Hosts, small cafés and guest rooms offer several sorts of tea at once, with sugar and spoons beside it. Loose packets get mixed up and spread over the table. We want a table-top wooden tea box with drawers. It keeps eight sorts of enveloped tea apart, and three sorts of small goods such as sugar sticks and spoons.

A guest should see which teas are left without opening the box, and have both hands free once it is open. The drawers must come right out for filling and wiping. The lid has to stay shut while the box is carried.

The box is sold bare, for the buyer to paint, so its metal fittings must come off with a household screwdriver. It lives indoors, at 30 to 70 % relative humidity.

| Item | Target or limit |
|---|---|
| Yearly volume | 20,000 |
| Size when shut, over all fittings | at most 350 wide, 195 deep, 185 mm high |
| Empty mass | at most 1.6 kg |
| Tea | eight sorts, envelopes up to 70 mm wide, 0.5 kg in all |
| Room in each drawer | at least 130 x 60 x 55 mm, for 0.2 kg |
| View from above, lid shut | at least half of each tea compartment |
| Open lid | stays up by itself; reaches at most 60 mm behind the box |
| Gap under the shut lid | at most 1 mm |
| Pull on a loaded drawer, over its first 100 mm | at most 5 N |
| Fingertip force to fasten or free the lid | at most 10 N |

The designer's answer:

**Eight teas and three drawers in one footprint**

The 70 mm envelopes set the plan. Eight in one row need 560 mm, and three rows need 210 mm of depth, so both break the limits. Two rows of four fit: cells of 73.25 x 74.5 mm, with 3 mm dividers and 6.5 mm walls, make a case 315 x 165 mm.

Drawers beside the cells would have only 35 mm of width left, and each needs 60 mm inside. They go underneath, three abreast. From the table up, the stack is a 6.5 mm sill, a 71.5 mm opening, 10 mm for guide strips, a 4 mm floor and 65 mm of cell: 157 mm in all.

Deeper cells would let tall envelopes stand, but every millimetre adds height to the walls. I keep 65 mm and let envelopes taller than that lean.

**Thin boards that may swell**

Walls, posts, sill and drawers are 6.5 mm spruce. It takes paint and holds small screws. Boards of 10 mm would add about 0.76 litres of wood, or 0.34 kg, and take the box past 1.6 kg. A 3 mm groove leaves 3.5 mm of a 6.5 mm board.

Spruce moves across its grain, so the grain runs horizontally round the box and the four walls grow alike. The upright posts in front don't follow. Floor, base, dividers and drawer bottoms are plywood, which hardly moves. The floor and base are 4 mm thick and enter their 3 mm deep grooves by 2.5 mm, so the wall joints close before a panel touches the bottom of its groove.

The end walls carry 3 mm tongues that enter the front and back. These stop 8 mm short of rim and foot, so the top edge shows a plain seam. The tongues place the walls during gluing, which a butt joint would not.

**A front with three openings**

The front wall is 79 mm high and ends above the drawers. Two inner posts, 16 mm wide, are lapped into it and into the sill. Two outer posts are grooved for the end walls' tongues.

**Drawers that slide on wood**

A loaded drawer weighs about 0.31 kg, or 3 N. At a friction of 0.4 it starts with 1.2 N, so metal runners have nothing to earn. It slides on the sill and on the base, whose tops are level.

Each drawer is 82.5 mm wide in an opening of 83.7 mm. Guide strips behind the posts stand back another 0.5 mm a side, so the drawer meets no step. A strip under the floor catches the drawer's back when it tips.

The height needs more room. From 30 to 70 % humidity, spruce gains about 7 % moisture, and 70 mm x 0.25 % x 7 gives 1.2 mm. The play is 1.5 mm.

The finger pull is a round notch in the drawer front, 30 mm wide and 14 mm deep. A knob would be one more part, standing out in front. Pushed home, the drawer meets the back wall with its front flush with the posts.

**A lid to look through**

The lid is a mitred frame of 24 x 8 mm spruce rails round 2 mm clear polycarbonate. The window is 267 x 117 mm. A corner cell shows 56 x 57 mm of its 73 x 74.5 mm, or 58 %. Rails 30 mm wide would show only 46 %.

The pane overlaps the rails by 4 mm, in grooves 4.8 mm deep. The 0.8 mm of air at each edge lets the frame shrink, and the pane lengthen by 0.4 mm over 20 degrees, without strain. Clear, neutral-curing silicone beds it. A thin wooden key crosses each mitre, since end grain alone glues poorly.

**Holding the lid open**

A chain or stay would bear harder pushes, but it is another fitting and hangs in the way of the end cells. I choose bought hinges whose leaves meet at 100 degrees. The lid's centre then lies about 20 mm behind the pins, so its weight keeps it open. At 90 degrees that would be only 5 mm. At 110 degrees the lid would reach 68 mm behind the box, past the limit.

The folded hinge is 2.8 mm thick. Recesses 2.3 mm deep in the back wall's rim bring the rear gap down to 0.5 mm, and the front edge rests on the front wall.

**A clasp that snaps**

The clasp is a bought set: a hasp with a sprung flap of 0.3 mm brass, and a catch plate with a ball stud. The rim of the flap's hole has to pass 0.1 mm of ball. If the lid lifts, that rim moves further behind the ball, which should keep the lid shut when the box is carried, but is untested. Separate tolerances of lid and case would swamp 0.1 mm, so the catch is drilled in a jig that hangs on the shut flap. Humidity still moves the 9 mm of wood between pivot and stud by 9 x 0.25 % x 7 = 0.16 mm. That can undo the snap or more than double its force, so overlap and spring have to be reworked before release.

All fittings use the same 2 x 8 mm countersunk screw, twelve in all. A 10 mm screw would come through both the lid and the front wall.

**Making 20,000 a year**

The boards are planed and sawn, then routed. Nearly all cuts come from one face. Only the end walls are turned over, for their tongues. A cutter head 25 mm wide, run across the back wall's rim, leaves the hinge recesses square. Outer posts and lid rails are cut from grooved mouldings, and the guides from planed strip. Plywood panels are plain rectangles from the panel saw; the dividers also get routed slots. Pane, hinges, clasp and screws are bought.

**Order of assembly**

1. Glue the guides to the flat base and floor in a spacing jig. Glue up the front wall, posts and sill flat.
2. Slide base and floor into one end wall. Add the other end wall, the back wall and the front.
3. Push the long divider down its grooves, then the three cross dividers over it.
4. Join three lid rails, slide in the pane and close the frame. Screw on the hasp and hinges.
5. Screw the lid to the case, then fit the catch from the shut flap.
6. Glue up the drawers and slide them in.

**Check against the brief**

- **Size: met.** 315 x 175.4 x 165.5 mm, including hinges and clasp.
- **Mass: met.** 1.7 litres of spruce at 0.45 kg, 0.62 litres of plywood at 0.65 kg and 0.08 kg of polycarbonate, with fittings, come to about 1.3 kg.
- **Tea: met.** The narrower side of a cell is 73.25 mm. The 5 N load bends the floor at 5 x 152 / 8 = 95 N mm, which is 0.12 MPa.
- **Drawer room: met.** 145.5 x 69.5 x 62 mm inside. The 2 N load bends the bottom at 2 x 69.5 / 8 = 17 N mm, which is 0.08 MPa.
- **View: met.** 58 % at the corner cells, the worst ones.
- **Open lid: met.** It rests at 100 degrees and reaches 40 mm behind the box, or 47 mm with the flap laid right back.
- **Gap: met only as made.** It is 0.5 mm or less along the rim. The recesses are cut square and 25 mm long, 1 mm longer than the hinge, so no opening beside a hinge is wider than 1 mm. Recesses 29 mm long, with round corners, would leave one 2.5 mm wide and 2.8 mm high at either end. The 1.2 mm between the folded leaves is closed from behind by the knuckles: pin and two leaf thicknesses, 1.2 + 2 x 0.8 = 2.8 mm, fill the whole height. From 30 to 70 % humidity, though, the back and end walls outgrow the front's posts by 71.5 x 0.25 % x 7 = 1.25 mm, which can open more than 1 mm and keep the clasp from closing. The walls need a steadier board, such as plywood.
- **Drawer pull: to be tested.** It starts at 1.2 N, but rises as the drawer comes out and tips against its upper strip.
- **Clasp force: to be reworked, then tested.** For a flap of 0.4 mm brass I estimate 5 to 16 N, depending on friction and on how firmly the screws sit, so it might miss the limit. The flap is therefore 0.3 mm thick: its stiffness goes with the cube of the thickness, which leaves about 2 to 7 N while the overlap is 0.1 mm. Swollen wood can take it past 10 N. Whether it still snaps home has to be tested too.
- **Fittings off for painting: met.** All are screwed on. The pane is bedded in and has to be masked, also against thinner, which can craze it.

Some weak spots remain. The open lid is no handle: the case's 11 N at 82 mm gives 900 N mm, so about 3 N at the lid's edge, 320 mm up, tips the empty box. A glass pane could then break and cut someone, so the pane is 2 mm clear polycarbonate, which doesn't shatter but scratches sooner. Its silicone is a neutral-curing one, as the acetic kind can crack it. If the box is held down, I estimate that the hinges start to bend at 4 N. Neither weakness is solved yet: the lid needs a stay and the box more footing, or the buyer has to say how hard a push they must bear.

The drawers have no outward stop and can be pulled out by accident. A stop that lets go on purpose isn't in the model yet; whether the buyer wants one has to be asked. Between the guides their side play is 2.2 mm, a looseness I accept so that they don't catch. The dividers and outer posts are glued across the grain of the walls, over 64 and 71.5 mm, so those joints need a humidity test.

design.py (build123d, millimetres) builds the pieces and their assembly, and ends with product, the parts list, where each made piece names the folder of its shop programs. Its other words: bodies: what moves as one, the first standing still; joins: how the copies of a body hold; joints: a tree, each at 0 in the pose drawn; after: joints that move first; holds_by: the pair that keeps a setting, or hand, or load; flexible: thin and springy; stops: copies that meet at the end of a range; order: each copy with the way it comes from, and how far; show: about six seconds of the product at work; comes_out: pulls right out; bends: pressed aside as the other moves; carries: the load of its use; yearly: how many are made in a year; spec: the ratings, loads, sizes and flows of such a product.

FILE: design.py
"""Wooden tea box: eight cells under a glazed lid with a clasp, and three drawers."""

from math import degrees

from build123d import *


WOOD = "spruce"

# Case
WIDTH = 315
DEPTH = 165
CASE_H = 157
BOARD = 6.5  # one planed thickness for walls, posts, sill and drawers
FRONT_H = 79
POST_W = 16
FIT = 0.2  # room for glue across grooves and slots
END_PLAY = 0.5  # at sawn ends that are hidden, so that the shoulders close first
GROOVE_DEPTH = 3
TONGUE_T = 3  # on the end walls and inner posts
TONGUE_DROP = 8  # the corner tongues stop this far from rim and foot
GROOVE_DROP = 4  # and their grooves this far under the rim
CORNER_R = 1.5  # at the ends of a corner tongue
PANEL_T = 4  # plywood of floor and base
CELL_DEPTH = 65
PLY_T = 3  # plywood of dividers and drawer bottoms
DIVIDER_DROP = 1
CELLS = 4  # in each of two rows
GUIDE_SETBACK = 0.5  # behind the edge of its post, so that a drawer meets no step

INNER_W = WIDTH - 2 * BOARD
INNER_D = DEPTH - 2 * BOARD
WEB = BOARD - GROOVE_DEPTH  # what a groove or rebate leaves
ENGAGE = GROOVE_DEPTH - END_PLAY  # how far tongues and panels enter their grooves
GROOVE_W = PLY_T + FIT
PANEL_GROOVE_W = PANEL_T + FIT
TONGUE_GROOVE_W = TONGUE_T + FIT
TONGUE_GROOVE_X = INNER_W / 2 + TONGUE_T - TONGUE_GROOVE_W / 2
FLOOR_Z = CASE_H - CELL_DEPTH - PANEL_T
BASE_Z = BOARD - PANEL_T
FLOOR_GROOVE_Y = FLOOR_Z + PANEL_GROOVE_W / 2 - CASE_H  # walls are measured from the rim
BASE_GROOVE_Y = BASE_Z + PANEL_GROOVE_W / 2 - CASE_H
OPENING_TOP = CASE_H - FRONT_H
POST_H = OPENING_TOP - BOARD
POST_GROOVE_OUT = POST_W / 2 - BOARD + TONGUE_T  # in line with the front wall's groove
POST_GROOVE_IN = POST_GROOVE_OUT - TONGUE_GROOVE_W
GUIDE_H = FLOOR_Z - OPENING_TOP
GUIDE_L = INNER_D - 2 * END_PLAY
OUTER_GUIDE_W = POST_W - BOARD - GUIDE_SETBACK - FIT
CELL_PITCH = (INNER_W + PLY_T) / CELLS
DIVIDER_XS = [(i - CELLS / 2) * CELL_PITCH for i in range(1, CELLS)]
DIVIDER_H = CELL_DEPTH - DIVIDER_DROP
SLOT_DEPTH = DIVIDER_H / 2 + GROOVE_W / 2  # to the tip of its round end
POST_SECTION = [(-POST_W / 2, 0), (POST_W / 2, 0), (POST_W / 2, BOARD), (POST_GROOVE_OUT, BOARD), (POST_GROOVE_OUT, WEB),
                (POST_GROOVE_IN, WEB), (POST_GROOVE_IN, BOARD), (-POST_W / 2, BOARD)]

# Drawers
DRAWERS = 3
DRAWER_W = 82.5
DRAWER_H = 70  # leaves room to swell in its opening
DRAWER_DEEP = 62  # inside
DRAWER_OUT = 36
NOTCH_R = 15
NOTCH_DEPTH = 14

DRAWER_L = DEPTH - BOARD  # flush when it meets the back wall
DRAWER_PITCH = (WIDTH - POST_W) / DRAWERS
DRAWER_XS = [(i - (DRAWERS - 1) / 2) * DRAWER_PITCH for i in range(DRAWERS)]
POST_XS = [-DRAWER_PITCH / 2, DRAWER_PITCH / 2]
DRAWER_SIDE_L = DRAWER_L - 2 * WEB
BOTTOM_GROOVE_Y = -DRAWER_DEEP - PLY_T + GROOVE_W / 2

# Lid
LID_T = 8
RAIL_W = 24
LID_OPEN = 100
PANE_T = 2
PANE_GRIP = 4
PANE_GROOVE_W = 2.4
PANE_GROOVE_DEPTH = 4.8
KEY_W = 14  # a key across each mitre, placed by the round ends of its slots
KEY_AT = 20  # along the mitre from the outer corner
KEY_SLOT_DEPTH = 6
KEY_SLOT_R = 10
KEY_SLOT_FLAT = 8

LIP = (LID_T - PANE_GROOVE_W) / 2
KEY_L = 2 * (KEY_SLOT_DEPTH - END_PLAY)
KEY_T = PANE_GROOVE_W - FIT
PANE_L = WIDTH - 2 * (RAIL_W - PANE_GRIP)
PANE_W = DEPTH - 2 * (RAIL_W - PANE_GRIP)
RAIL_SECTION = [(0, 0), (RAIL_W, 0), (RAIL_W, LIP), (RAIL_W - PANE_GROOVE_DEPTH, LIP),
                (RAIL_W - PANE_GROOVE_DEPTH, LID_T - LIP), (RAIL_W, LID_T - LIP), (RAIL_W, LID_T), (0, LID_T)]

# Screws: countersunk wood screws of one size, whose heads stand proud of the thin fittings
SCREW_D = 2
SCREW_L = 8
SCREW_HEAD = 4
SCREW_HOLE = 2.3
SCREW_SINK = 3.2
PILOT_D = 1.2
PILOT_DEPTH = 5  # the screw's point makes its own way

SCREW_PROUD = (SCREW_HEAD - SCREW_SINK) / 2

# Hinges: bought box hinges with four knuckles, whose leaves meet behind the pin and hold the lid open
HINGE_X = 108
HINGE_L = 24
LEAF_W = 7.5
LEAF_T = 0.8
LEAF_ROOT = 1.8  # from the pin to the wood
LEAF_HOLE_Y = -5
KNUCKLES = 4
HINGE_PIN = 1.2
HINGE_HOLES = 16
TAIL_L = 3.5  # of the stop, behind the pin
TAIL_W = 4
TAB_BEND = 50
PLAY = 0.1  # in hinges and clasp
HINGE_GAP = 0.5  # under the shut lid's rear edge, so that it never binds
RECESS_L = HINGE_L + 1  # cut square, so that hardly any gap is left beside the hinge

KNUCKLE_D = HINGE_PIN + 2 * LEAF_T
RECESS_DEPTH = KNUCKLE_D - HINGE_GAP
LID_Z = CASE_H + HINGE_GAP  # the underside of the level lid
LID_SHUT = LID_OPEN + degrees(HINGE_GAP / (DEPTH + LEAF_ROOT))  # its front edge lies on the rim
HINGE_XS = [-HINGE_X, HINGE_X]
HINGE_SCREW_XS = [x + side * HINGE_HOLES / 2 for x in HINGE_XS for side in (-1, 1)]
HINGE_SCREW_IN = -LEAF_HOLE_Y - LEAF_ROOT  # from the back of wall and lid
PIN_Y = DEPTH / 2 + LEAF_ROOT
PIN_Z = LID_Z - KNUCKLE_D / 2
KNUCKLE_L = HINGE_L / KNUCKLES - PLAY
KNUCKLE_PLANES = [Plane.YZ.offset((k + 0.5) * HINGE_L / KNUCKLES - HINGE_L / 2) for k in range(KNUCKLES)]

# Clasp: a bought set of hasp and catch, 27 long, ordered with a thin flap that snaps lightly
PLATE_QUARTER = [(6.5, 3.6), (8.5, 2.5), (11.4, 3.8), (11.8, 1.7), (14, 0)]
PLATE_H = 2
PLATE_HOLES = 19
FIELD = (14, 4.6)  # sunk between the screws
RELIEF = 0.15  # of the embossing
SNAP = 0.1  # how far the ball stands in the way of the flap's hole; the catch is set from the shut flap
STUD_NECK = 1.6
STUD_BALL = 2.4
STUD_H = 3.9  # to the middle of the ball
BARREL_L = 8
STAPLE_D = 1.2  # the wire that the flap turns on
STAPLE_R = 1.5
CURL = 300  # degrees round it
CURL_GRIP = 0.03  # the curl is squeezed onto the wire, and so keeps the raised flap up
FLAP_T = 0.3
BOW_R = 1  # the flap's root is bowed outward: a spring that lets it stretch over the ball
BOW_RISE = 1.4  # from the curl to the bow
FLAP_HALF = [(4, 2.8), (2.2, 2.8), (2.2, 4.2), (4.2, 4.2), (6.2, 11.5)]
FLAP_L = 13.5
FLAP_HOLE = 3
FLAP_HOLE_AT = 8.6  # its far rim springs over the ball, and then lies behind it
PETALS = 10
FLAP_RAISED = 90
FLAP_SWING = 135  # from hanging shut until its root lies back on the plate

CATCH_DROP = FLAP_HOLE_AT + FLAP_HOLE / 2 + SNAP - STUD_BALL / 2 - LID_T / 2  # of the stud under the rim
CLASP_SCREW_XS = [-PLATE_HOLES / 2, PLATE_HOLES / 2]
BARREL_D = STAPLE_D + 2 * FLAP_T
PIVOT_H = PLATE_H + BARREL_D / 2

ON_FACE = (Align.CENTER, Align.CENTER, Align.MIN)
FROM_RIM = (Align.CENTER, Align.MAX, Align.MIN)
INNER_FACE = Plane.XY.offset(BOARD)


def long_wall(height):
    """What front and back share: grooves for end walls, floor and cross dividers."""
    with BuildPart() as wall:
        Box(WIDTH, height, BOARD, align=FROM_RIM)
        with BuildSketch(INNER_FACE):
            with Locations((-TONGUE_GROOVE_X, -height), (TONGUE_GROOVE_X, -height)):
                SlotOverall(2 * (height - GROOVE_DROP), TONGUE_GROOVE_W, rotation=90)
            with Locations((0, FLOOR_GROOVE_Y)):
                Rectangle(2 * TONGUE_GROOVE_X, PANEL_GROOVE_W)
            with Locations(*[(x, FLOOR_GROOVE_Y / 2) for x in DIVIDER_XS]):
                Rectangle(GROOVE_W, -FLOOR_GROOVE_Y)
        extrude(amount=-GROOVE_DEPTH, mode=Mode.SUBTRACT)
    return wall.part


def make_back_wall():
    with BuildPart() as wall:
        add(long_wall(CASE_H))
        with BuildSketch(INNER_FACE):  # groove for the base
            with Locations((0, BASE_GROOVE_Y)):
                Rectangle(2 * TONGUE_GROOVE_X, PANEL_GROOVE_W)
        extrude(amount=-GROOVE_DEPTH, mode=Mode.SUBTRACT)
        with BuildSketch():  # recesses for the hinges
            with Locations(*[(x, 0) for x in HINGE_XS]):
                Rectangle(RECESS_L, 2 * RECESS_DEPTH)
        extrude(amount=BOARD, mode=Mode.SUBTRACT)
        with Locations(*[Location((x, -RECESS_DEPTH, HINGE_SCREW_IN), (-90, 0, 0)) for x in HINGE_SCREW_XS]):
            Hole(PILOT_D / 2, PILOT_DEPTH)
    return wall.part


def make_front_wall():
    with BuildPart() as wall:
        add(long_wall(FRONT_H))
        with BuildSketch(INNER_FACE):  # housings for the inner posts
            with Locations(*[(x, -FRONT_H) for x in POST_XS]):
                Rectangle(POST_W + FIT, GUIDE_H, align=(Align.CENTER, Align.MIN))
        extrude(amount=-GROOVE_DEPTH, mode=Mode.SUBTRACT)
        with Locations(*[Location((x, -CATCH_DROP, 0), (180, 0, 0)) for x in CLASP_SCREW_XS]):
            Hole(PILOT_D / 2, PILOT_DEPTH)
    return wall.part


def make_end_wall():
    with BuildPart() as wall:
        with BuildSketch(INNER_FACE) as tongues:
            with Locations((0, -CASE_H / 2)):
                Rectangle(INNER_D, CASE_H)
                Rectangle(INNER_D + 2 * ENGAGE, CASE_H - 2 * TONGUE_DROP)
            roots = tongues.vertices().filter_by_position(Axis.X, -INNER_D / 2, INNER_D / 2)
            fillet(roots.sort_by(Axis.Y)[2:6], CORNER_R)
        extrude(amount=-TONGUE_T)
        Box(INNER_D, CASE_H, BOARD, align=FROM_RIM)
        with BuildSketch(INNER_FACE):  # grooves for floor, base and long divider
            with Locations((0, FLOOR_GROOVE_Y), (0, BASE_GROOVE_Y)):
                Rectangle(DEPTH, PANEL_GROOVE_W)
            Rectangle(GROOVE_W, -FLOOR_GROOVE_Y, align=(Align.CENTER, Align.MAX))
        extrude(amount=-GROOVE_DEPTH, mode=Mode.SUBTRACT)
    return wall.part


def moulding(section, length):
    """A length of a strip that is moulded with its groove."""
    with BuildPart() as strip:
        with BuildSketch(Plane.YZ):
            Polygon(*section, align=None)
        extrude(amount=length / 2, both=True)
    return strip.part


def make_outer_post():
    # Grooved for the end wall
    return moulding(POST_SECTION, POST_H)


def make_inner_post():
    with BuildPart() as post:
        Box(POST_H, POST_W, BOARD, align=(Align.MIN, Align.CENTER, Align.MIN))
        with BuildSketch(INNER_FACE):  # tongues into sill and front wall
            with Locations((END_PLAY - BOARD, 0)):
                Rectangle(FLOOR_Z - 2 * END_PLAY, POST_W, align=(Align.MIN, Align.CENTER))
        extrude(amount=-TONGUE_T)
    return post.part


def make_sill():
    with BuildPart() as sill:
        Box(WIDTH, BOARD, BOARD, align=ON_FACE)
        with BuildSketch(INNER_FACE):  # housings for the inner posts
            with Locations(*[(x, 0) for x in POST_XS]):
                Rectangle(POST_W + FIT, BOARD)
        extrude(amount=-GROOVE_DEPTH, mode=Mode.SUBTRACT)
    return sill.part


def plain_board(length, width, thickness):
    with BuildPart() as board:
        Box(length, width, thickness, align=ON_FACE)
    return board.part


def make_floor():
    return plain_board(INNER_W + 2 * ENGAGE, INNER_D + 2 * ENGAGE, PANEL_T)


def make_base():
    return plain_board(INNER_W + 2 * ENGAGE, INNER_D + ENGAGE, PANEL_T)


def make_guide():
    # Two steer the drawers behind the inner posts, and one over each drawer keeps it from tipping
    return plain_board(GUIDE_L, POST_W - 2 * GUIDE_SETBACK, GUIDE_H)


def make_outer_guide():
    # Behind an outer post; the two fit between the end walls, and so centre the base with its guides
    return plain_board(GUIDE_L, OUTER_GUIDE_W, GUIDE_H)


def divider(length, slot_xs):
    with BuildPart() as strip:
        Box(length, DIVIDER_H, PLY_T, align=FROM_RIM)
        with BuildSketch():  # halving slots
            with Locations(*[(x, 0) for x in slot_xs]):
                SlotOverall(2 * SLOT_DEPTH, GROOVE_W, rotation=90)
        extrude(amount=PLY_T, mode=Mode.SUBTRACT)
    return strip.part


def make_long_divider():
    return divider(INNER_W + 2 * ENGAGE, DIVIDER_XS)


def make_cross_divider():
    return divider(INNER_D + 2 * ENGAGE, [0])


def make_drawer_side():
    with BuildPart() as side:
        Box(DRAWER_SIDE_L, DRAWER_H, BOARD, align=FROM_RIM)
    return side.part


def make_drawer_back():
    with BuildPart() as back:
        Box(DRAWER_W, DRAWER_H, BOARD, align=FROM_RIM)
        with BuildSketch(INNER_FACE):  # rebates for the sides
            with GridLocations(DRAWER_W - BOARD, 0, 2, 1):
                Rectangle(BOARD, DRAWER_H, align=(Align.CENTER, Align.MAX))
            with Locations((0, BOTTOM_GROOVE_Y)):  # groove for the bottom
                Rectangle(DRAWER_W, GROOVE_W)
        extrude(amount=-GROOVE_DEPTH, mode=Mode.SUBTRACT)
    return back.part


def make_drawer_front():
    with BuildPart() as front:
        add(make_drawer_back())
        with Locations((0, NOTCH_R - NOTCH_DEPTH, BOARD)):  # finger notch
            Hole(NOTCH_R)
    return front.part


def make_drawer_bottom():
    # Housed in front and back, and glued between the sides
    return plain_board(DRAWER_L - 2 * (BOARD - ENGAGE), DRAWER_W - 2 * BOARD, PLY_T)


def mitre(length, side):
    """At a rail's outer corner: x runs along the mitre, and side * y into the rail."""
    return Location((side * length / 2, 0), 90 + side * 45)


def rail(length):
    """The outer edge lies on the x axis, the underside on z = 0."""
    with BuildPart() as strip:
        add(moulding(RAIL_SECTION, length))
        with BuildSketch():
            Trapezoid(length, RAIL_W, 45, align=(Align.CENTER, Align.MIN))
        extrude(amount=LID_T, mode=Mode.INTERSECT)
        with BuildSketch(Plane.XY.offset(LIP)):  # slots for the keys
            with Locations(*[mitre(length, side) * Pos(KEY_AT, side * (KEY_SLOT_DEPTH - KEY_SLOT_R)) for side in (-1, 1)]):
                SlotCenterToCenter(KEY_SLOT_FLAT, 2 * KEY_SLOT_R)
        extrude(amount=PANE_GROOVE_W, mode=Mode.SUBTRACT)
    return strip.part


def make_short_rail():
    return rail(DEPTH)


def make_back_rail():
    with BuildPart() as strip:
        add(rail(WIDTH))
        with Locations(*[Location((x, HINGE_SCREW_IN, 0), (180, 0, 0)) for x in HINGE_SCREW_XS]):
            Hole(PILOT_D / 2, PILOT_DEPTH)
    return strip.part


def make_front_rail():
    with BuildPart() as strip:
        add(rail(WIDTH))
        with Locations(*[Location((x, 0, LID_T / 2), (90, 0, 0)) for x in CLASP_SCREW_XS]):
            Hole(PILOT_D / 2, PILOT_DEPTH)
    return strip.part


def make_mitre_key():
    return plain_board(KEY_L, KEY_W, KEY_T)


def make_pane():
    return plain_board(PANE_L, PANE_W, PANE_T)


def make_screw():
    r, head = SCREW_D / 2, SCREW_HEAD / 2
    with BuildPart() as screw:
        with BuildSketch(Plane.XZ):
            Polygon((0, 0), (0, -SCREW_L), (r, 1.2 * SCREW_D - SCREW_L), (r, r - head), (head, 0), align=None)
        revolve()
        for plane in (Plane.XZ, Plane.YZ):  # cross recess
            with BuildSketch(plane):
                Polygon((-1.2, 0), (0, -1.4), (1.2, 0), align=None)
            extrude(amount=0.25, both=True, mode=Mode.SUBTRACT)
    return screw.part


def hinge_leaf():
    """The pin is the x axis, and the leaf lies under it toward -y. Open, its tabs stand on the other leaf's tails."""
    back, own, other = -KNUCKLE_D / 2, KNUCKLE_PLANES[::2], KNUCKLE_PLANES[1::2]
    with BuildPart() as leaf:
        with Locations((0, -LEAF_ROOT, back)):
            Box(HINGE_L, LEAF_W - LEAF_ROOT, LEAF_T, align=FROM_RIM)
        with BuildSketch(*own):  # knuckles
            Circle(KNUCKLE_D / 2)
            with Locations((0, back)):
                Rectangle(LEAF_ROOT, LEAF_T, align=(Align.MAX, Align.MIN))
        with BuildSketch(*other):  # tabs, bent down past the other leaf's knuckles
            with BuildLine():
                flat = Line((-LEAF_W, back), (-LEAF_ROOT, back))
                PolarLine(flat @ 1, TAIL_L, -TAB_BEND)
                offset(amount=LEAF_T, side=Side.LEFT)
            make_face()
            with Locations(Rot(Z=-LID_OPEN) * Pos(Y=HINGE_PIN / 2)):
                Rectangle(HINGE_L, TAIL_L, align=(Align.CENTER, Align.MIN), mode=Mode.SUBTRACT)
        extrude(amount=KNUCKLE_L / 2, both=True)
        with BuildSketch(*own):  # tails, lanced from the knuckles and left straight
            with Locations((0, back)):
                Rectangle(TAIL_L, LEAF_T, align=(Align.MIN, Align.MIN))
        extrude(amount=TAIL_W / 2, both=True)
        with Locations((0, LEAF_HOLE_Y, back + LEAF_T)), GridLocations(HINGE_HOLES, 0, 2, 1):
            CounterSinkHole(SCREW_HOLE / 2, SCREW_SINK / 2, counter_sink_angle=90)
    return leaf.part


def make_hinge_box_leaf():
    with BuildPart() as leaf:
        add(hinge_leaf())
        Cylinder(HINGE_PIN / 2, HINGE_L, rotation=(0, 90, 0))
    return leaf.part


def make_hinge_lid_leaf():
    with BuildPart() as leaf:
        add(hinge_leaf(), rotation=(0, 180, 0))
        Cylinder((HINGE_PIN + PLAY) / 2, HINGE_L, rotation=(0, 90, 0), mode=Mode.SUBTRACT)
    return leaf.part


def clasp_plate():
    half = PLATE_QUARTER + [(x, -y) for x, y in PLATE_QUARTER[-2::-1]]
    with BuildPart() as plate:
        with BuildSketch() as outline:
            Polygon(*[(side * x, -side * y) for side in (1, -1) for x, y in half], align=None)
            fillet(outline.vertices(), 0.7)
        extrude(amount=PLATE_H)
        fillet(plate.edges().group_by(Axis.Z)[-1], 0.6)
        with Locations(*[(x, 0, PLATE_H) for x in CLASP_SCREW_XS]):
            CounterSinkHole(SCREW_HOLE / 2, SCREW_SINK / 2, counter_sink_angle=90)
    return plate.part


def make_catch_plate():
    with BuildPart() as plate:
        add(clasp_plate())
        with BuildSketch(Plane.XY.offset(PLATE_H)):  # sunk field with a boss and leaves
            RectangleRounded(*FIELD, 1)
            Circle(STUD_NECK, mode=Mode.SUBTRACT)
            for side in (-1, 1):
                with Locations((side * FIELD[0] / 3, 0)), GridLocations(1.3, 0, 3, 1):
                    Ellipse(0.4, 1.6, mode=Mode.SUBTRACT)
        extrude(amount=-RELIEF, mode=Mode.SUBTRACT)
        Cylinder(STUD_NECK / 2, STUD_H, align=ON_FACE)
        with Locations((0, 0, STUD_H)):
            Sphere(STUD_BALL / 2)
    return plate.part


def make_hasp_plate():
    leg = (BARREL_L + PLAY) / 2 + STAPLE_R
    with BuildPart() as plate:
        add(clasp_plate())
        with BuildLine(Plane.XZ):  # a wire staple is the flap's pivot
            FilletPolyline((-leg, PLATE_H / 2), (-leg, PIVOT_H), (leg, PIVOT_H), (leg, PLATE_H / 2), radius=STAPLE_R)
        with BuildSketch(Plane.XY.offset(PLATE_H / 2)), Locations((-leg, 0)):
            Circle(STAPLE_D / 2)
        sweep()
    return plate.part


def make_hasp_flap():
    """The pivot is the x axis, and the shut flap hangs toward -y."""
    curl_r, blade_z = (STAPLE_D - CURL_GRIP + FLAP_T) / 2, (FLAP_T - BARREL_D) / 2
    inside = Plane.XY.offset(-BARREL_D / 2)
    half = [(BARREL_L / 2, BARREL_D)] + [(x, -y) for x, y in FLAP_HALF]
    with BuildPart() as flap:
        with BuildSketch(Plane.YZ):  # curl, bow and blade, from the side
            with BuildLine():
                curl = CenterArc((0, 0), curl_r, FLAP_SWING - 90 - CURL, CURL)
                rise = PolarLine(curl @ 1, BOW_RISE, FLAP_SWING)
                foot = JernArc(rise @ 1, rise % 1, BOW_R, 270 - FLAP_SWING) @ 1
                FilletPolyline(foot, (foot.X, blade_z), (-FLAP_L - FLAP_T, blade_z), radius=1.5 * FLAP_T)
            trace(line_width=FLAP_T)
        extrude(amount=FLAP_L, both=True)
        with BuildSketch() as outline:
            with BuildLine():
                Polyline(*[(-x, y) for x, y in half[::-1]], *half)
                ThreePointArc(half[-1], (0, -FLAP_L), (-half[-1][0], half[-1][1]))
            make_face()
            fillet(outline.vertices().group_by(Axis.Y)[0], 1.5)
            with Locations((0, -FLAP_HOLE_AT)):
                Circle(FLAP_HOLE / 2, mode=Mode.SUBTRACT)
        extrude(amount=FLAP_L, both=True, mode=Mode.INTERSECT)
        for face, mode in ((inside.offset(FLAP_T), Mode.ADD), (inside, Mode.SUBTRACT)):  # embossed rosette
            with BuildSketch(face), Locations((0, -FLAP_HOLE_AT)), PolarLocations(FLAP_HOLE - RELIEF, PETALS):
                Ellipse(0.8, 0.5)
            extrude(amount=RELIEF, mode=mode)
    return flap.part


def upright(x, y, z, turn=0):
    """Stands a board on edge; unturned, its inner face looks to the front."""
    return Pos(x, y, z) * Rot(Z=turn) * Rot(X=90)

def crosswise(x, y, z):
    return Pos(x, y, z) * Rot(Z=90)


FRONT_Y = -DEPTH / 2
HINGE_LINE = Pos(0, PIN_Y, PIN_Z)
LID = HINGE_LINE * Rot(X=-LID_OPEN) * HINGE_LINE.inverse()  # from level to open
LID_RAILS = [LID * Pos(Z=LID_Z) * Rot(Z=turn) * Pos(Y=-span / 2) for turn, span in ((0, DEPTH), (180, DEPTH), (-90, WIDTH), (90, WIDTH))]
HASP = LID * upright(0, FRONT_Y, LID_Z + LID_T / 2)
PIVOT = HASP * Pos(Z=PIVOT_H)
CATCH = upright(0, FRONT_Y, CASE_H - CATCH_DROP)

LEAF_SCREW = Pos(0, LEAF_HOLE_Y, LEAF_T + SCREW_PROUD - KNUCKLE_D / 2)
DRAWER_TOPS = [Pos(x, FRONT_Y - DRAWER_OUT + DRAWER_L / 2, BOARD + DRAWER_H) for x in DRAWER_XS]

if __name__ == "__main__":
    end_wall, outer_post, inner_post = make_end_wall(), make_outer_post(), make_inner_post()
    outer_guide, guide = make_outer_guide(), make_guide()
    cross_divider, short_rail, key = make_cross_divider(), make_short_rail(), make_mitre_key()
    drawer_front, drawer_back = make_drawer_front(), make_drawer_back()
    drawer_side, drawer_bottom = make_drawer_side(), make_drawer_bottom()
    box_leaf, lid_leaf, screw = make_hinge_box_leaf(), make_hinge_lid_leaf(), make_screw()
    assembly = Compound(children=[
        upright(0, DEPTH / 2, CASE_H) * make_back_wall(),  # Back wall-1
        upright(0, FRONT_Y, CASE_H, 180) * make_front_wall(),  # Front wall-1
        *[upright(side * WIDTH / 2, 0, CASE_H, -side * 90) * end_wall for side in (-1, 1)],  # End wall
        *[upright(side * (WIDTH - POST_W) / 2, FRONT_Y, BOARD + POST_H / 2, 180) * Rot(Z=side * 90) * outer_post for side in (-1, 1)],  # Outer post
        *[upright(x, FRONT_Y, BOARD, 180) * Rot(Z=90) * inner_post for x in POST_XS],  # Inner post
        upright(0, FRONT_Y, BOARD / 2, 180) * make_sill(),  # Sill-1
        Pos(0, ENGAGE / 2, BASE_Z) * make_base(),  # Base-1
        Pos(0, 0, FLOOR_Z) * make_floor(),  # Floor-1
        *[crosswise(side * ((INNER_W - OUTER_GUIDE_W) / 2 - FIT), 0, BOARD) * outer_guide for side in (-1, 1)],  # Outer guide
        *[crosswise(x, 0, BOARD) * guide for x in POST_XS],  # Guide
        *[crosswise(x, 0, OPENING_TOP) * guide for x in DRAWER_XS],  # Guide
        upright(0, PLY_T / 2, CASE_H - DIVIDER_DROP) * make_long_divider(),  # Long divider-1
        *[upright(x - PLY_T / 2, 0, CASE_H - CELL_DEPTH, 90) * Rot(Z=180) * cross_divider for x in DIVIDER_XS],  # Cross divider
        *[top * upright(0, -DRAWER_L / 2, 0, 180) * drawer_front for top in DRAWER_TOPS],  # Drawer front
        *[top * upright(0, DRAWER_L / 2, 0) * drawer_back for top in DRAWER_TOPS],  # Drawer back
        *[top * upright(side * DRAWER_W / 2, 0, 0, -side * 90) * drawer_side for top in DRAWER_TOPS for side in (-1, 1)],  # Drawer side
        *[top * crosswise(0, 0, -DRAWER_DEEP - PLY_T) * drawer_bottom for top in DRAWER_TOPS],  # Drawer bottom
        LID_RAILS[0] * make_front_rail(),  # Front rail-1
        LID_RAILS[1] * make_back_rail(),  # Back rail-1
        *[place * short_rail for place in LID_RAILS[2:]],  # Short rail
        *[place * mitre(WIDTH, side) * crosswise(KEY_AT, 0, LIP) * key for place in LID_RAILS[:2] for side in (-1, 1)],  # Mitre key
        LID * Pos(Z=LID_Z + LIP) * make_pane(),  # Pane-1
        *[Pos(X=x) * HINGE_LINE * box_leaf for x in HINGE_XS],  # Hinge box leaf
        *[LID * Pos(X=x) * HINGE_LINE * lid_leaf for x in HINGE_XS],  # Hinge lid leaf
        CATCH * make_catch_plate(),  # Catch plate-1
        HASP * make_hasp_plate(),  # Hasp plate-1
        PIVOT * Rot(X=-FLAP_RAISED) * make_hasp_flap(),  # Hasp flap-1
        *[Pos(X=x) * HINGE_LINE * LEAF_SCREW * screw for x in HINGE_SCREW_XS],  # Screw
        *[HASP * Pos(x, 0, PLATE_H + SCREW_PROUD) * screw for x in CLASP_SCREW_XS],  # Screw
        *[LID * Pos(X=x) * HINGE_LINE * Rot(Y=180) * LEAF_SCREW * screw for x in HINGE_SCREW_XS],  # Screw
        *[CATCH * Pos(x, 0, PLATE_H + SCREW_PROUD) * screw for x in CLASP_SCREW_XS],  # Screw
    ])


def copies(piece, *numbers):
    return [f"{piece}-{n}" for n in numbers]


def glued(firsts, seconds):
    return [[a, b, "glue"] for a in firsts for b in seconds]


def put(names, way, travel):
    return {"put": names, "from": list(way), "travel": travel}


def on_lid(*way):
    """A direction of the shut lid, as it points when open."""
    return Vector(way).rotate(Axis.X, -LID_OPEN)


def drawer_copies(n):
    return [f"Drawer front-{n}", f"Drawer back-{n}", f"Drawer bottom-{n}", *copies("Drawer side", 2 * n - 1, 2 * n)]


def drawer_joins(n):
    front, back, bottom, *sides = drawer_copies(n)
    return glued([front, back, bottom], sides) + glued([bottom], [front, back])


def drawer_steps(n):
    front, back, bottom, *sides = drawer_copies(n)
    return [{"put": [front]}, put([bottom], BEHIND, 20), put(sides[:1], LEFT, 20), put(sides[1:], RIGHT, 20),
            put([back], BEHIND, 20)]


LEFT, RIGHT, AHEAD, BEHIND, BELOW, ABOVE = (-1, 0, 0), (1, 0, 0), (0, -1, 0), (0, 1, 0), (0, 0, -1), (0, 0, 1)
NUMBERS = range(1, DRAWERS + 1)
ENDS, OUTER_POSTS, INNER_POSTS = copies("End wall", 1, 2), copies("Outer post", 1, 2), copies("Inner post", 1, 2)
GUIDES, KICKERS = copies("Outer guide", 1, 2) + copies("Guide", 1, 2), copies("Guide", 3, 4, 5)
CROSS_DIVIDERS, SHORT_RAILS = copies("Cross divider", *range(1, CELLS)), copies("Short rail", 1, 2)
RIM_SCREWS, HASP_SCREWS = copies("Screw", 1, 2, 3, 4), copies("Screw", 5, 6)
LID_SCREWS, CATCH_SCREWS = copies("Screw", 7, 8, 9, 10), copies("Screw", 11, 12)
SOLID = ["Back wall", "Front wall", "End wall", "Outer post", "Inner post", "Sill", "Outer guide", "Guide",
         "Drawer front", "Drawer back", "Drawer side", "Front rail", "Back rail", "Short rail", "Mitre key"]
PLYWOOD = ["Base", "Floor", "Long divider", "Cross divider", "Drawer bottom"]
PLATED = {"material": "steel DC01", "finish": "brass"}
HINGE = {"bought": f"box hinge {HINGE_L} x {2 * LEAF_W:g} x {LEAF_T} with lid stop at {LID_OPEN} degrees, brass-plated steel", **PLATED}
HASP_UNIT = {"bought": f"box hasp 27 mm with sprung flap of {FLAP_T} mm hard brass, on a brass-plated steel plate", **PLATED}

product = {
    "name": "Wooden tea box with clear lid and three drawers",
    "yearly": 20000,
    "pieces": {
        **{name: {"folder": name.lower().replace(" ", "_"), "material": WOOD, "finish": WOOD} for name in SOLID},
        **{name: {"folder": name.lower().replace(" ", "_"), "material": "plywood", "finish": "plywood"} for name in PLYWOOD},
        "Pane": {"bought": f"clear polycarbonate sheet {PANE_L} x {PANE_W} x {PANE_T}, edges deburred", "material": "polycarbonate", "finish": "clear"},
        "Hinge box leaf": HINGE,
        "Hinge lid leaf": HINGE,
        "Hasp plate": HASP_UNIT,
        "Hasp flap": {**HASP_UNIT, "material": "brass C260", "flexible": True},
        "Catch plate": {"bought": "ball-stud catch plate of the 27 mm box hasp, brass-plated steel", **PLATED},
        "Screw": {"bought": f"WOOD {SCREW_D}x{SCREW_L}", "material": "cold-heading steel C10C", "finish": "brass"},
    },
    "bodies": {
        "case": ["Back wall-1"],
        "lid": ["Front rail-1", "Back rail-1", *SHORT_RAILS, *copies("Mitre key", 1, 2, 3, 4), "Pane-1",
                *copies("Hinge lid leaf", 1, 2), "Hasp plate-1", *LID_SCREWS, *HASP_SCREWS],
        "flap": ["Hasp flap-1"],
        **{f"drawer {n}": drawer_copies(n) for n in NUMBERS},
    },
    "joins": [
        *glued(ENDS, ["Back wall-1", "Front wall-1", "Sill-1", "Base-1", "Floor-1", "Long divider-1"]),
        *[[end, post, "glue"] for end, post in zip(ENDS, OUTER_POSTS)],
        *glued(OUTER_POSTS + INNER_POSTS, ["Front wall-1", "Sill-1"]),
        *glued(["Base-1"], ["Back wall-1", "Sill-1", *GUIDES]),
        *glued(["Floor-1"], ["Back wall-1", "Front wall-1", *KICKERS]),
        *glued(CROSS_DIVIDERS, ["Back wall-1", "Front wall-1"]),
        *glued(SHORT_RAILS, ["Front rail-1", "Back rail-1"]),
        *glued(["Front rail-1"], copies("Mitre key", 1, 2)),
        *glued(["Back rail-1"], copies("Mitre key", 3, 4)),
        *glued(["Short rail-1"], copies("Mitre key", 1, 4)),
        *glued(["Short rail-2"], copies("Mitre key", 2, 3)),
        # A bead of clear, neutral-curing silicone in the groove beds the pane
        *glued(["Pane-1"], ["Front rail-1", "Back rail-1", *SHORT_RAILS]),
        *[join for n in NUMBERS for join in drawer_joins(n)],
    ],
    "joints": [
        {"name": "lid", "type": "hinge", "on": "case", "moves": "lid", "at": list(HINGE_LINE.position), "axis": [1, 0, 0],
         "range": [0, LID_SHUT], "after": {"flap": 0}},
        {"name": "flap", "type": "hinge", "on": "lid", "moves": "flap", "at": list(PIVOT.position), "axis": [1, 0, 0],
         "range": [FLAP_RAISED - FLAP_SWING, FLAP_RAISED], "holds_by": ["Hasp flap-1", "Hasp plate-1"]},
        *[{"name": f"drawer {n}", "type": "slide", "on": "case", "moves": f"drawer {n}", "at": list(top.position), "axis": AHEAD,
           "range": [-DRAWER_OUT, DRAWER_L - DRAWER_OUT], "comes_out": True} for n, top in zip(NUMBERS, DRAWER_TOPS)],
    ],
    "stops": [
        *[{"joint": "lid", "at": 0, "between": [f"Hinge lid leaf-{n}", f"Hinge box leaf-{n}"]} for n in (1, 2)],
        {"joint": "lid", "at": LID_SHUT, "between": ["Front rail-1", "Front wall-1"]},
        {"joint": "flap", "at": FLAP_RAISED, "between": ["Hasp flap-1", "Hasp plate-1"]},
        {"joint": "flap", "at": FLAP_RAISED - FLAP_SWING, "between": ["Hasp flap-1", "Hasp plate-1"]},
        *[{"joint": f"drawer {n}", "at": -DRAWER_OUT, "between": [f"Drawer back-{n}", "Back wall-1"]} for n in NUMBERS],
    ],
    # The flap's bow opens a little as its hole rides over the ball
    "bends": [["Hasp flap-1", "Catch plate-1"]],
    "order": [
        # The strips are glued to the flat panels in a spacing jig, and the front is glued up flat in a frame clamp
        {"group": "base", "steps": [{"put": ["Base-1"]}, put(GUIDES, ABOVE, 20)]},
        {"group": "floor", "steps": [{"put": ["Floor-1"]}, put(KICKERS, BELOW, 20)]},
        {"group": "front", "steps": [{"put": ["Front wall-1"]}, put(INNER_POSTS + OUTER_POSTS, BEHIND, 20), put(["Sill-1"], BELOW, 20)]},
        {"put": ["End wall-1"]},
        put(["@base"], RIGHT, 20),
        put(["@floor"], RIGHT, 20),
        put(["End wall-2"], RIGHT, 20),
        put(["Back wall-1"], BEHIND, 20),
        put(["@front"], AHEAD, 20),
        put(["Long divider-1"], ABOVE, 80),
        put(CROSS_DIVIDERS, ABOVE, 80),
        {"group": "lid", "steps": [
            {"put": ["Back rail-1"]},
            put(copies("Mitre key", 3, 4), on_lid(*AHEAD), 30),
            put(SHORT_RAILS, on_lid(*AHEAD), 40),
            put(["Pane-1"], on_lid(*AHEAD), DEPTH),
            put(copies("Mitre key", 1, 2), on_lid(*AHEAD), 30),
            put(["Front rail-1"], on_lid(*AHEAD), 40),
            put(["Hasp plate-1", "Hasp flap-1"], on_lid(*AHEAD), 20),
            put(HASP_SCREWS, on_lid(*AHEAD), 20),
            *[put([f"Hinge lid leaf-{n}", f"Hinge box leaf-{n}"], on_lid(*BELOW), 20) for n in (1, 2)],
            put(LID_SCREWS, on_lid(*BELOW), 20),
        ]},
        put(["@lid"], ABOVE, 30),
        put(RIM_SCREWS, ABOVE, 20),
        put(["Catch plate-1"], AHEAD, 20),
        put(CATCH_SCREWS, AHEAD, 20),
        *[step for n in NUMBERS for step in ({"group": f"drawer {n}", "steps": drawer_steps(n)}, put([f"@drawer {n}"], AHEAD, DEPTH))],
    ],
    "show": [
        {"move": {f"drawer {n}": -DRAWER_OUT for n in NUMBERS}, "seconds": 0.8},
        {"move": {"lid": LID_SHUT}, "seconds": 1.2},
        {"move": {"flap": FLAP_RAISED}, "seconds": 0.6},
        {"move": {"flap": 0}, "seconds": 0.6},
        {"move": {"lid": 0}, "seconds": 1.2},
        {"move": {"drawer 1": 0, "drawer 2": 60, "drawer 3": 0}, "seconds": 1},
        {"move": {"drawer 2": 0}, "seconds": 0.6},
    ],
    # Tea bags in the cells and in each drawer
    "carries": [{"on": ["Floor-1"], "newtons": 5}, *[{"on": [f"Drawer bottom-{n}"], "newtons": 2} for n in NUMBERS]],
    "spec": {"size": [WIDTH, None, None]},
}
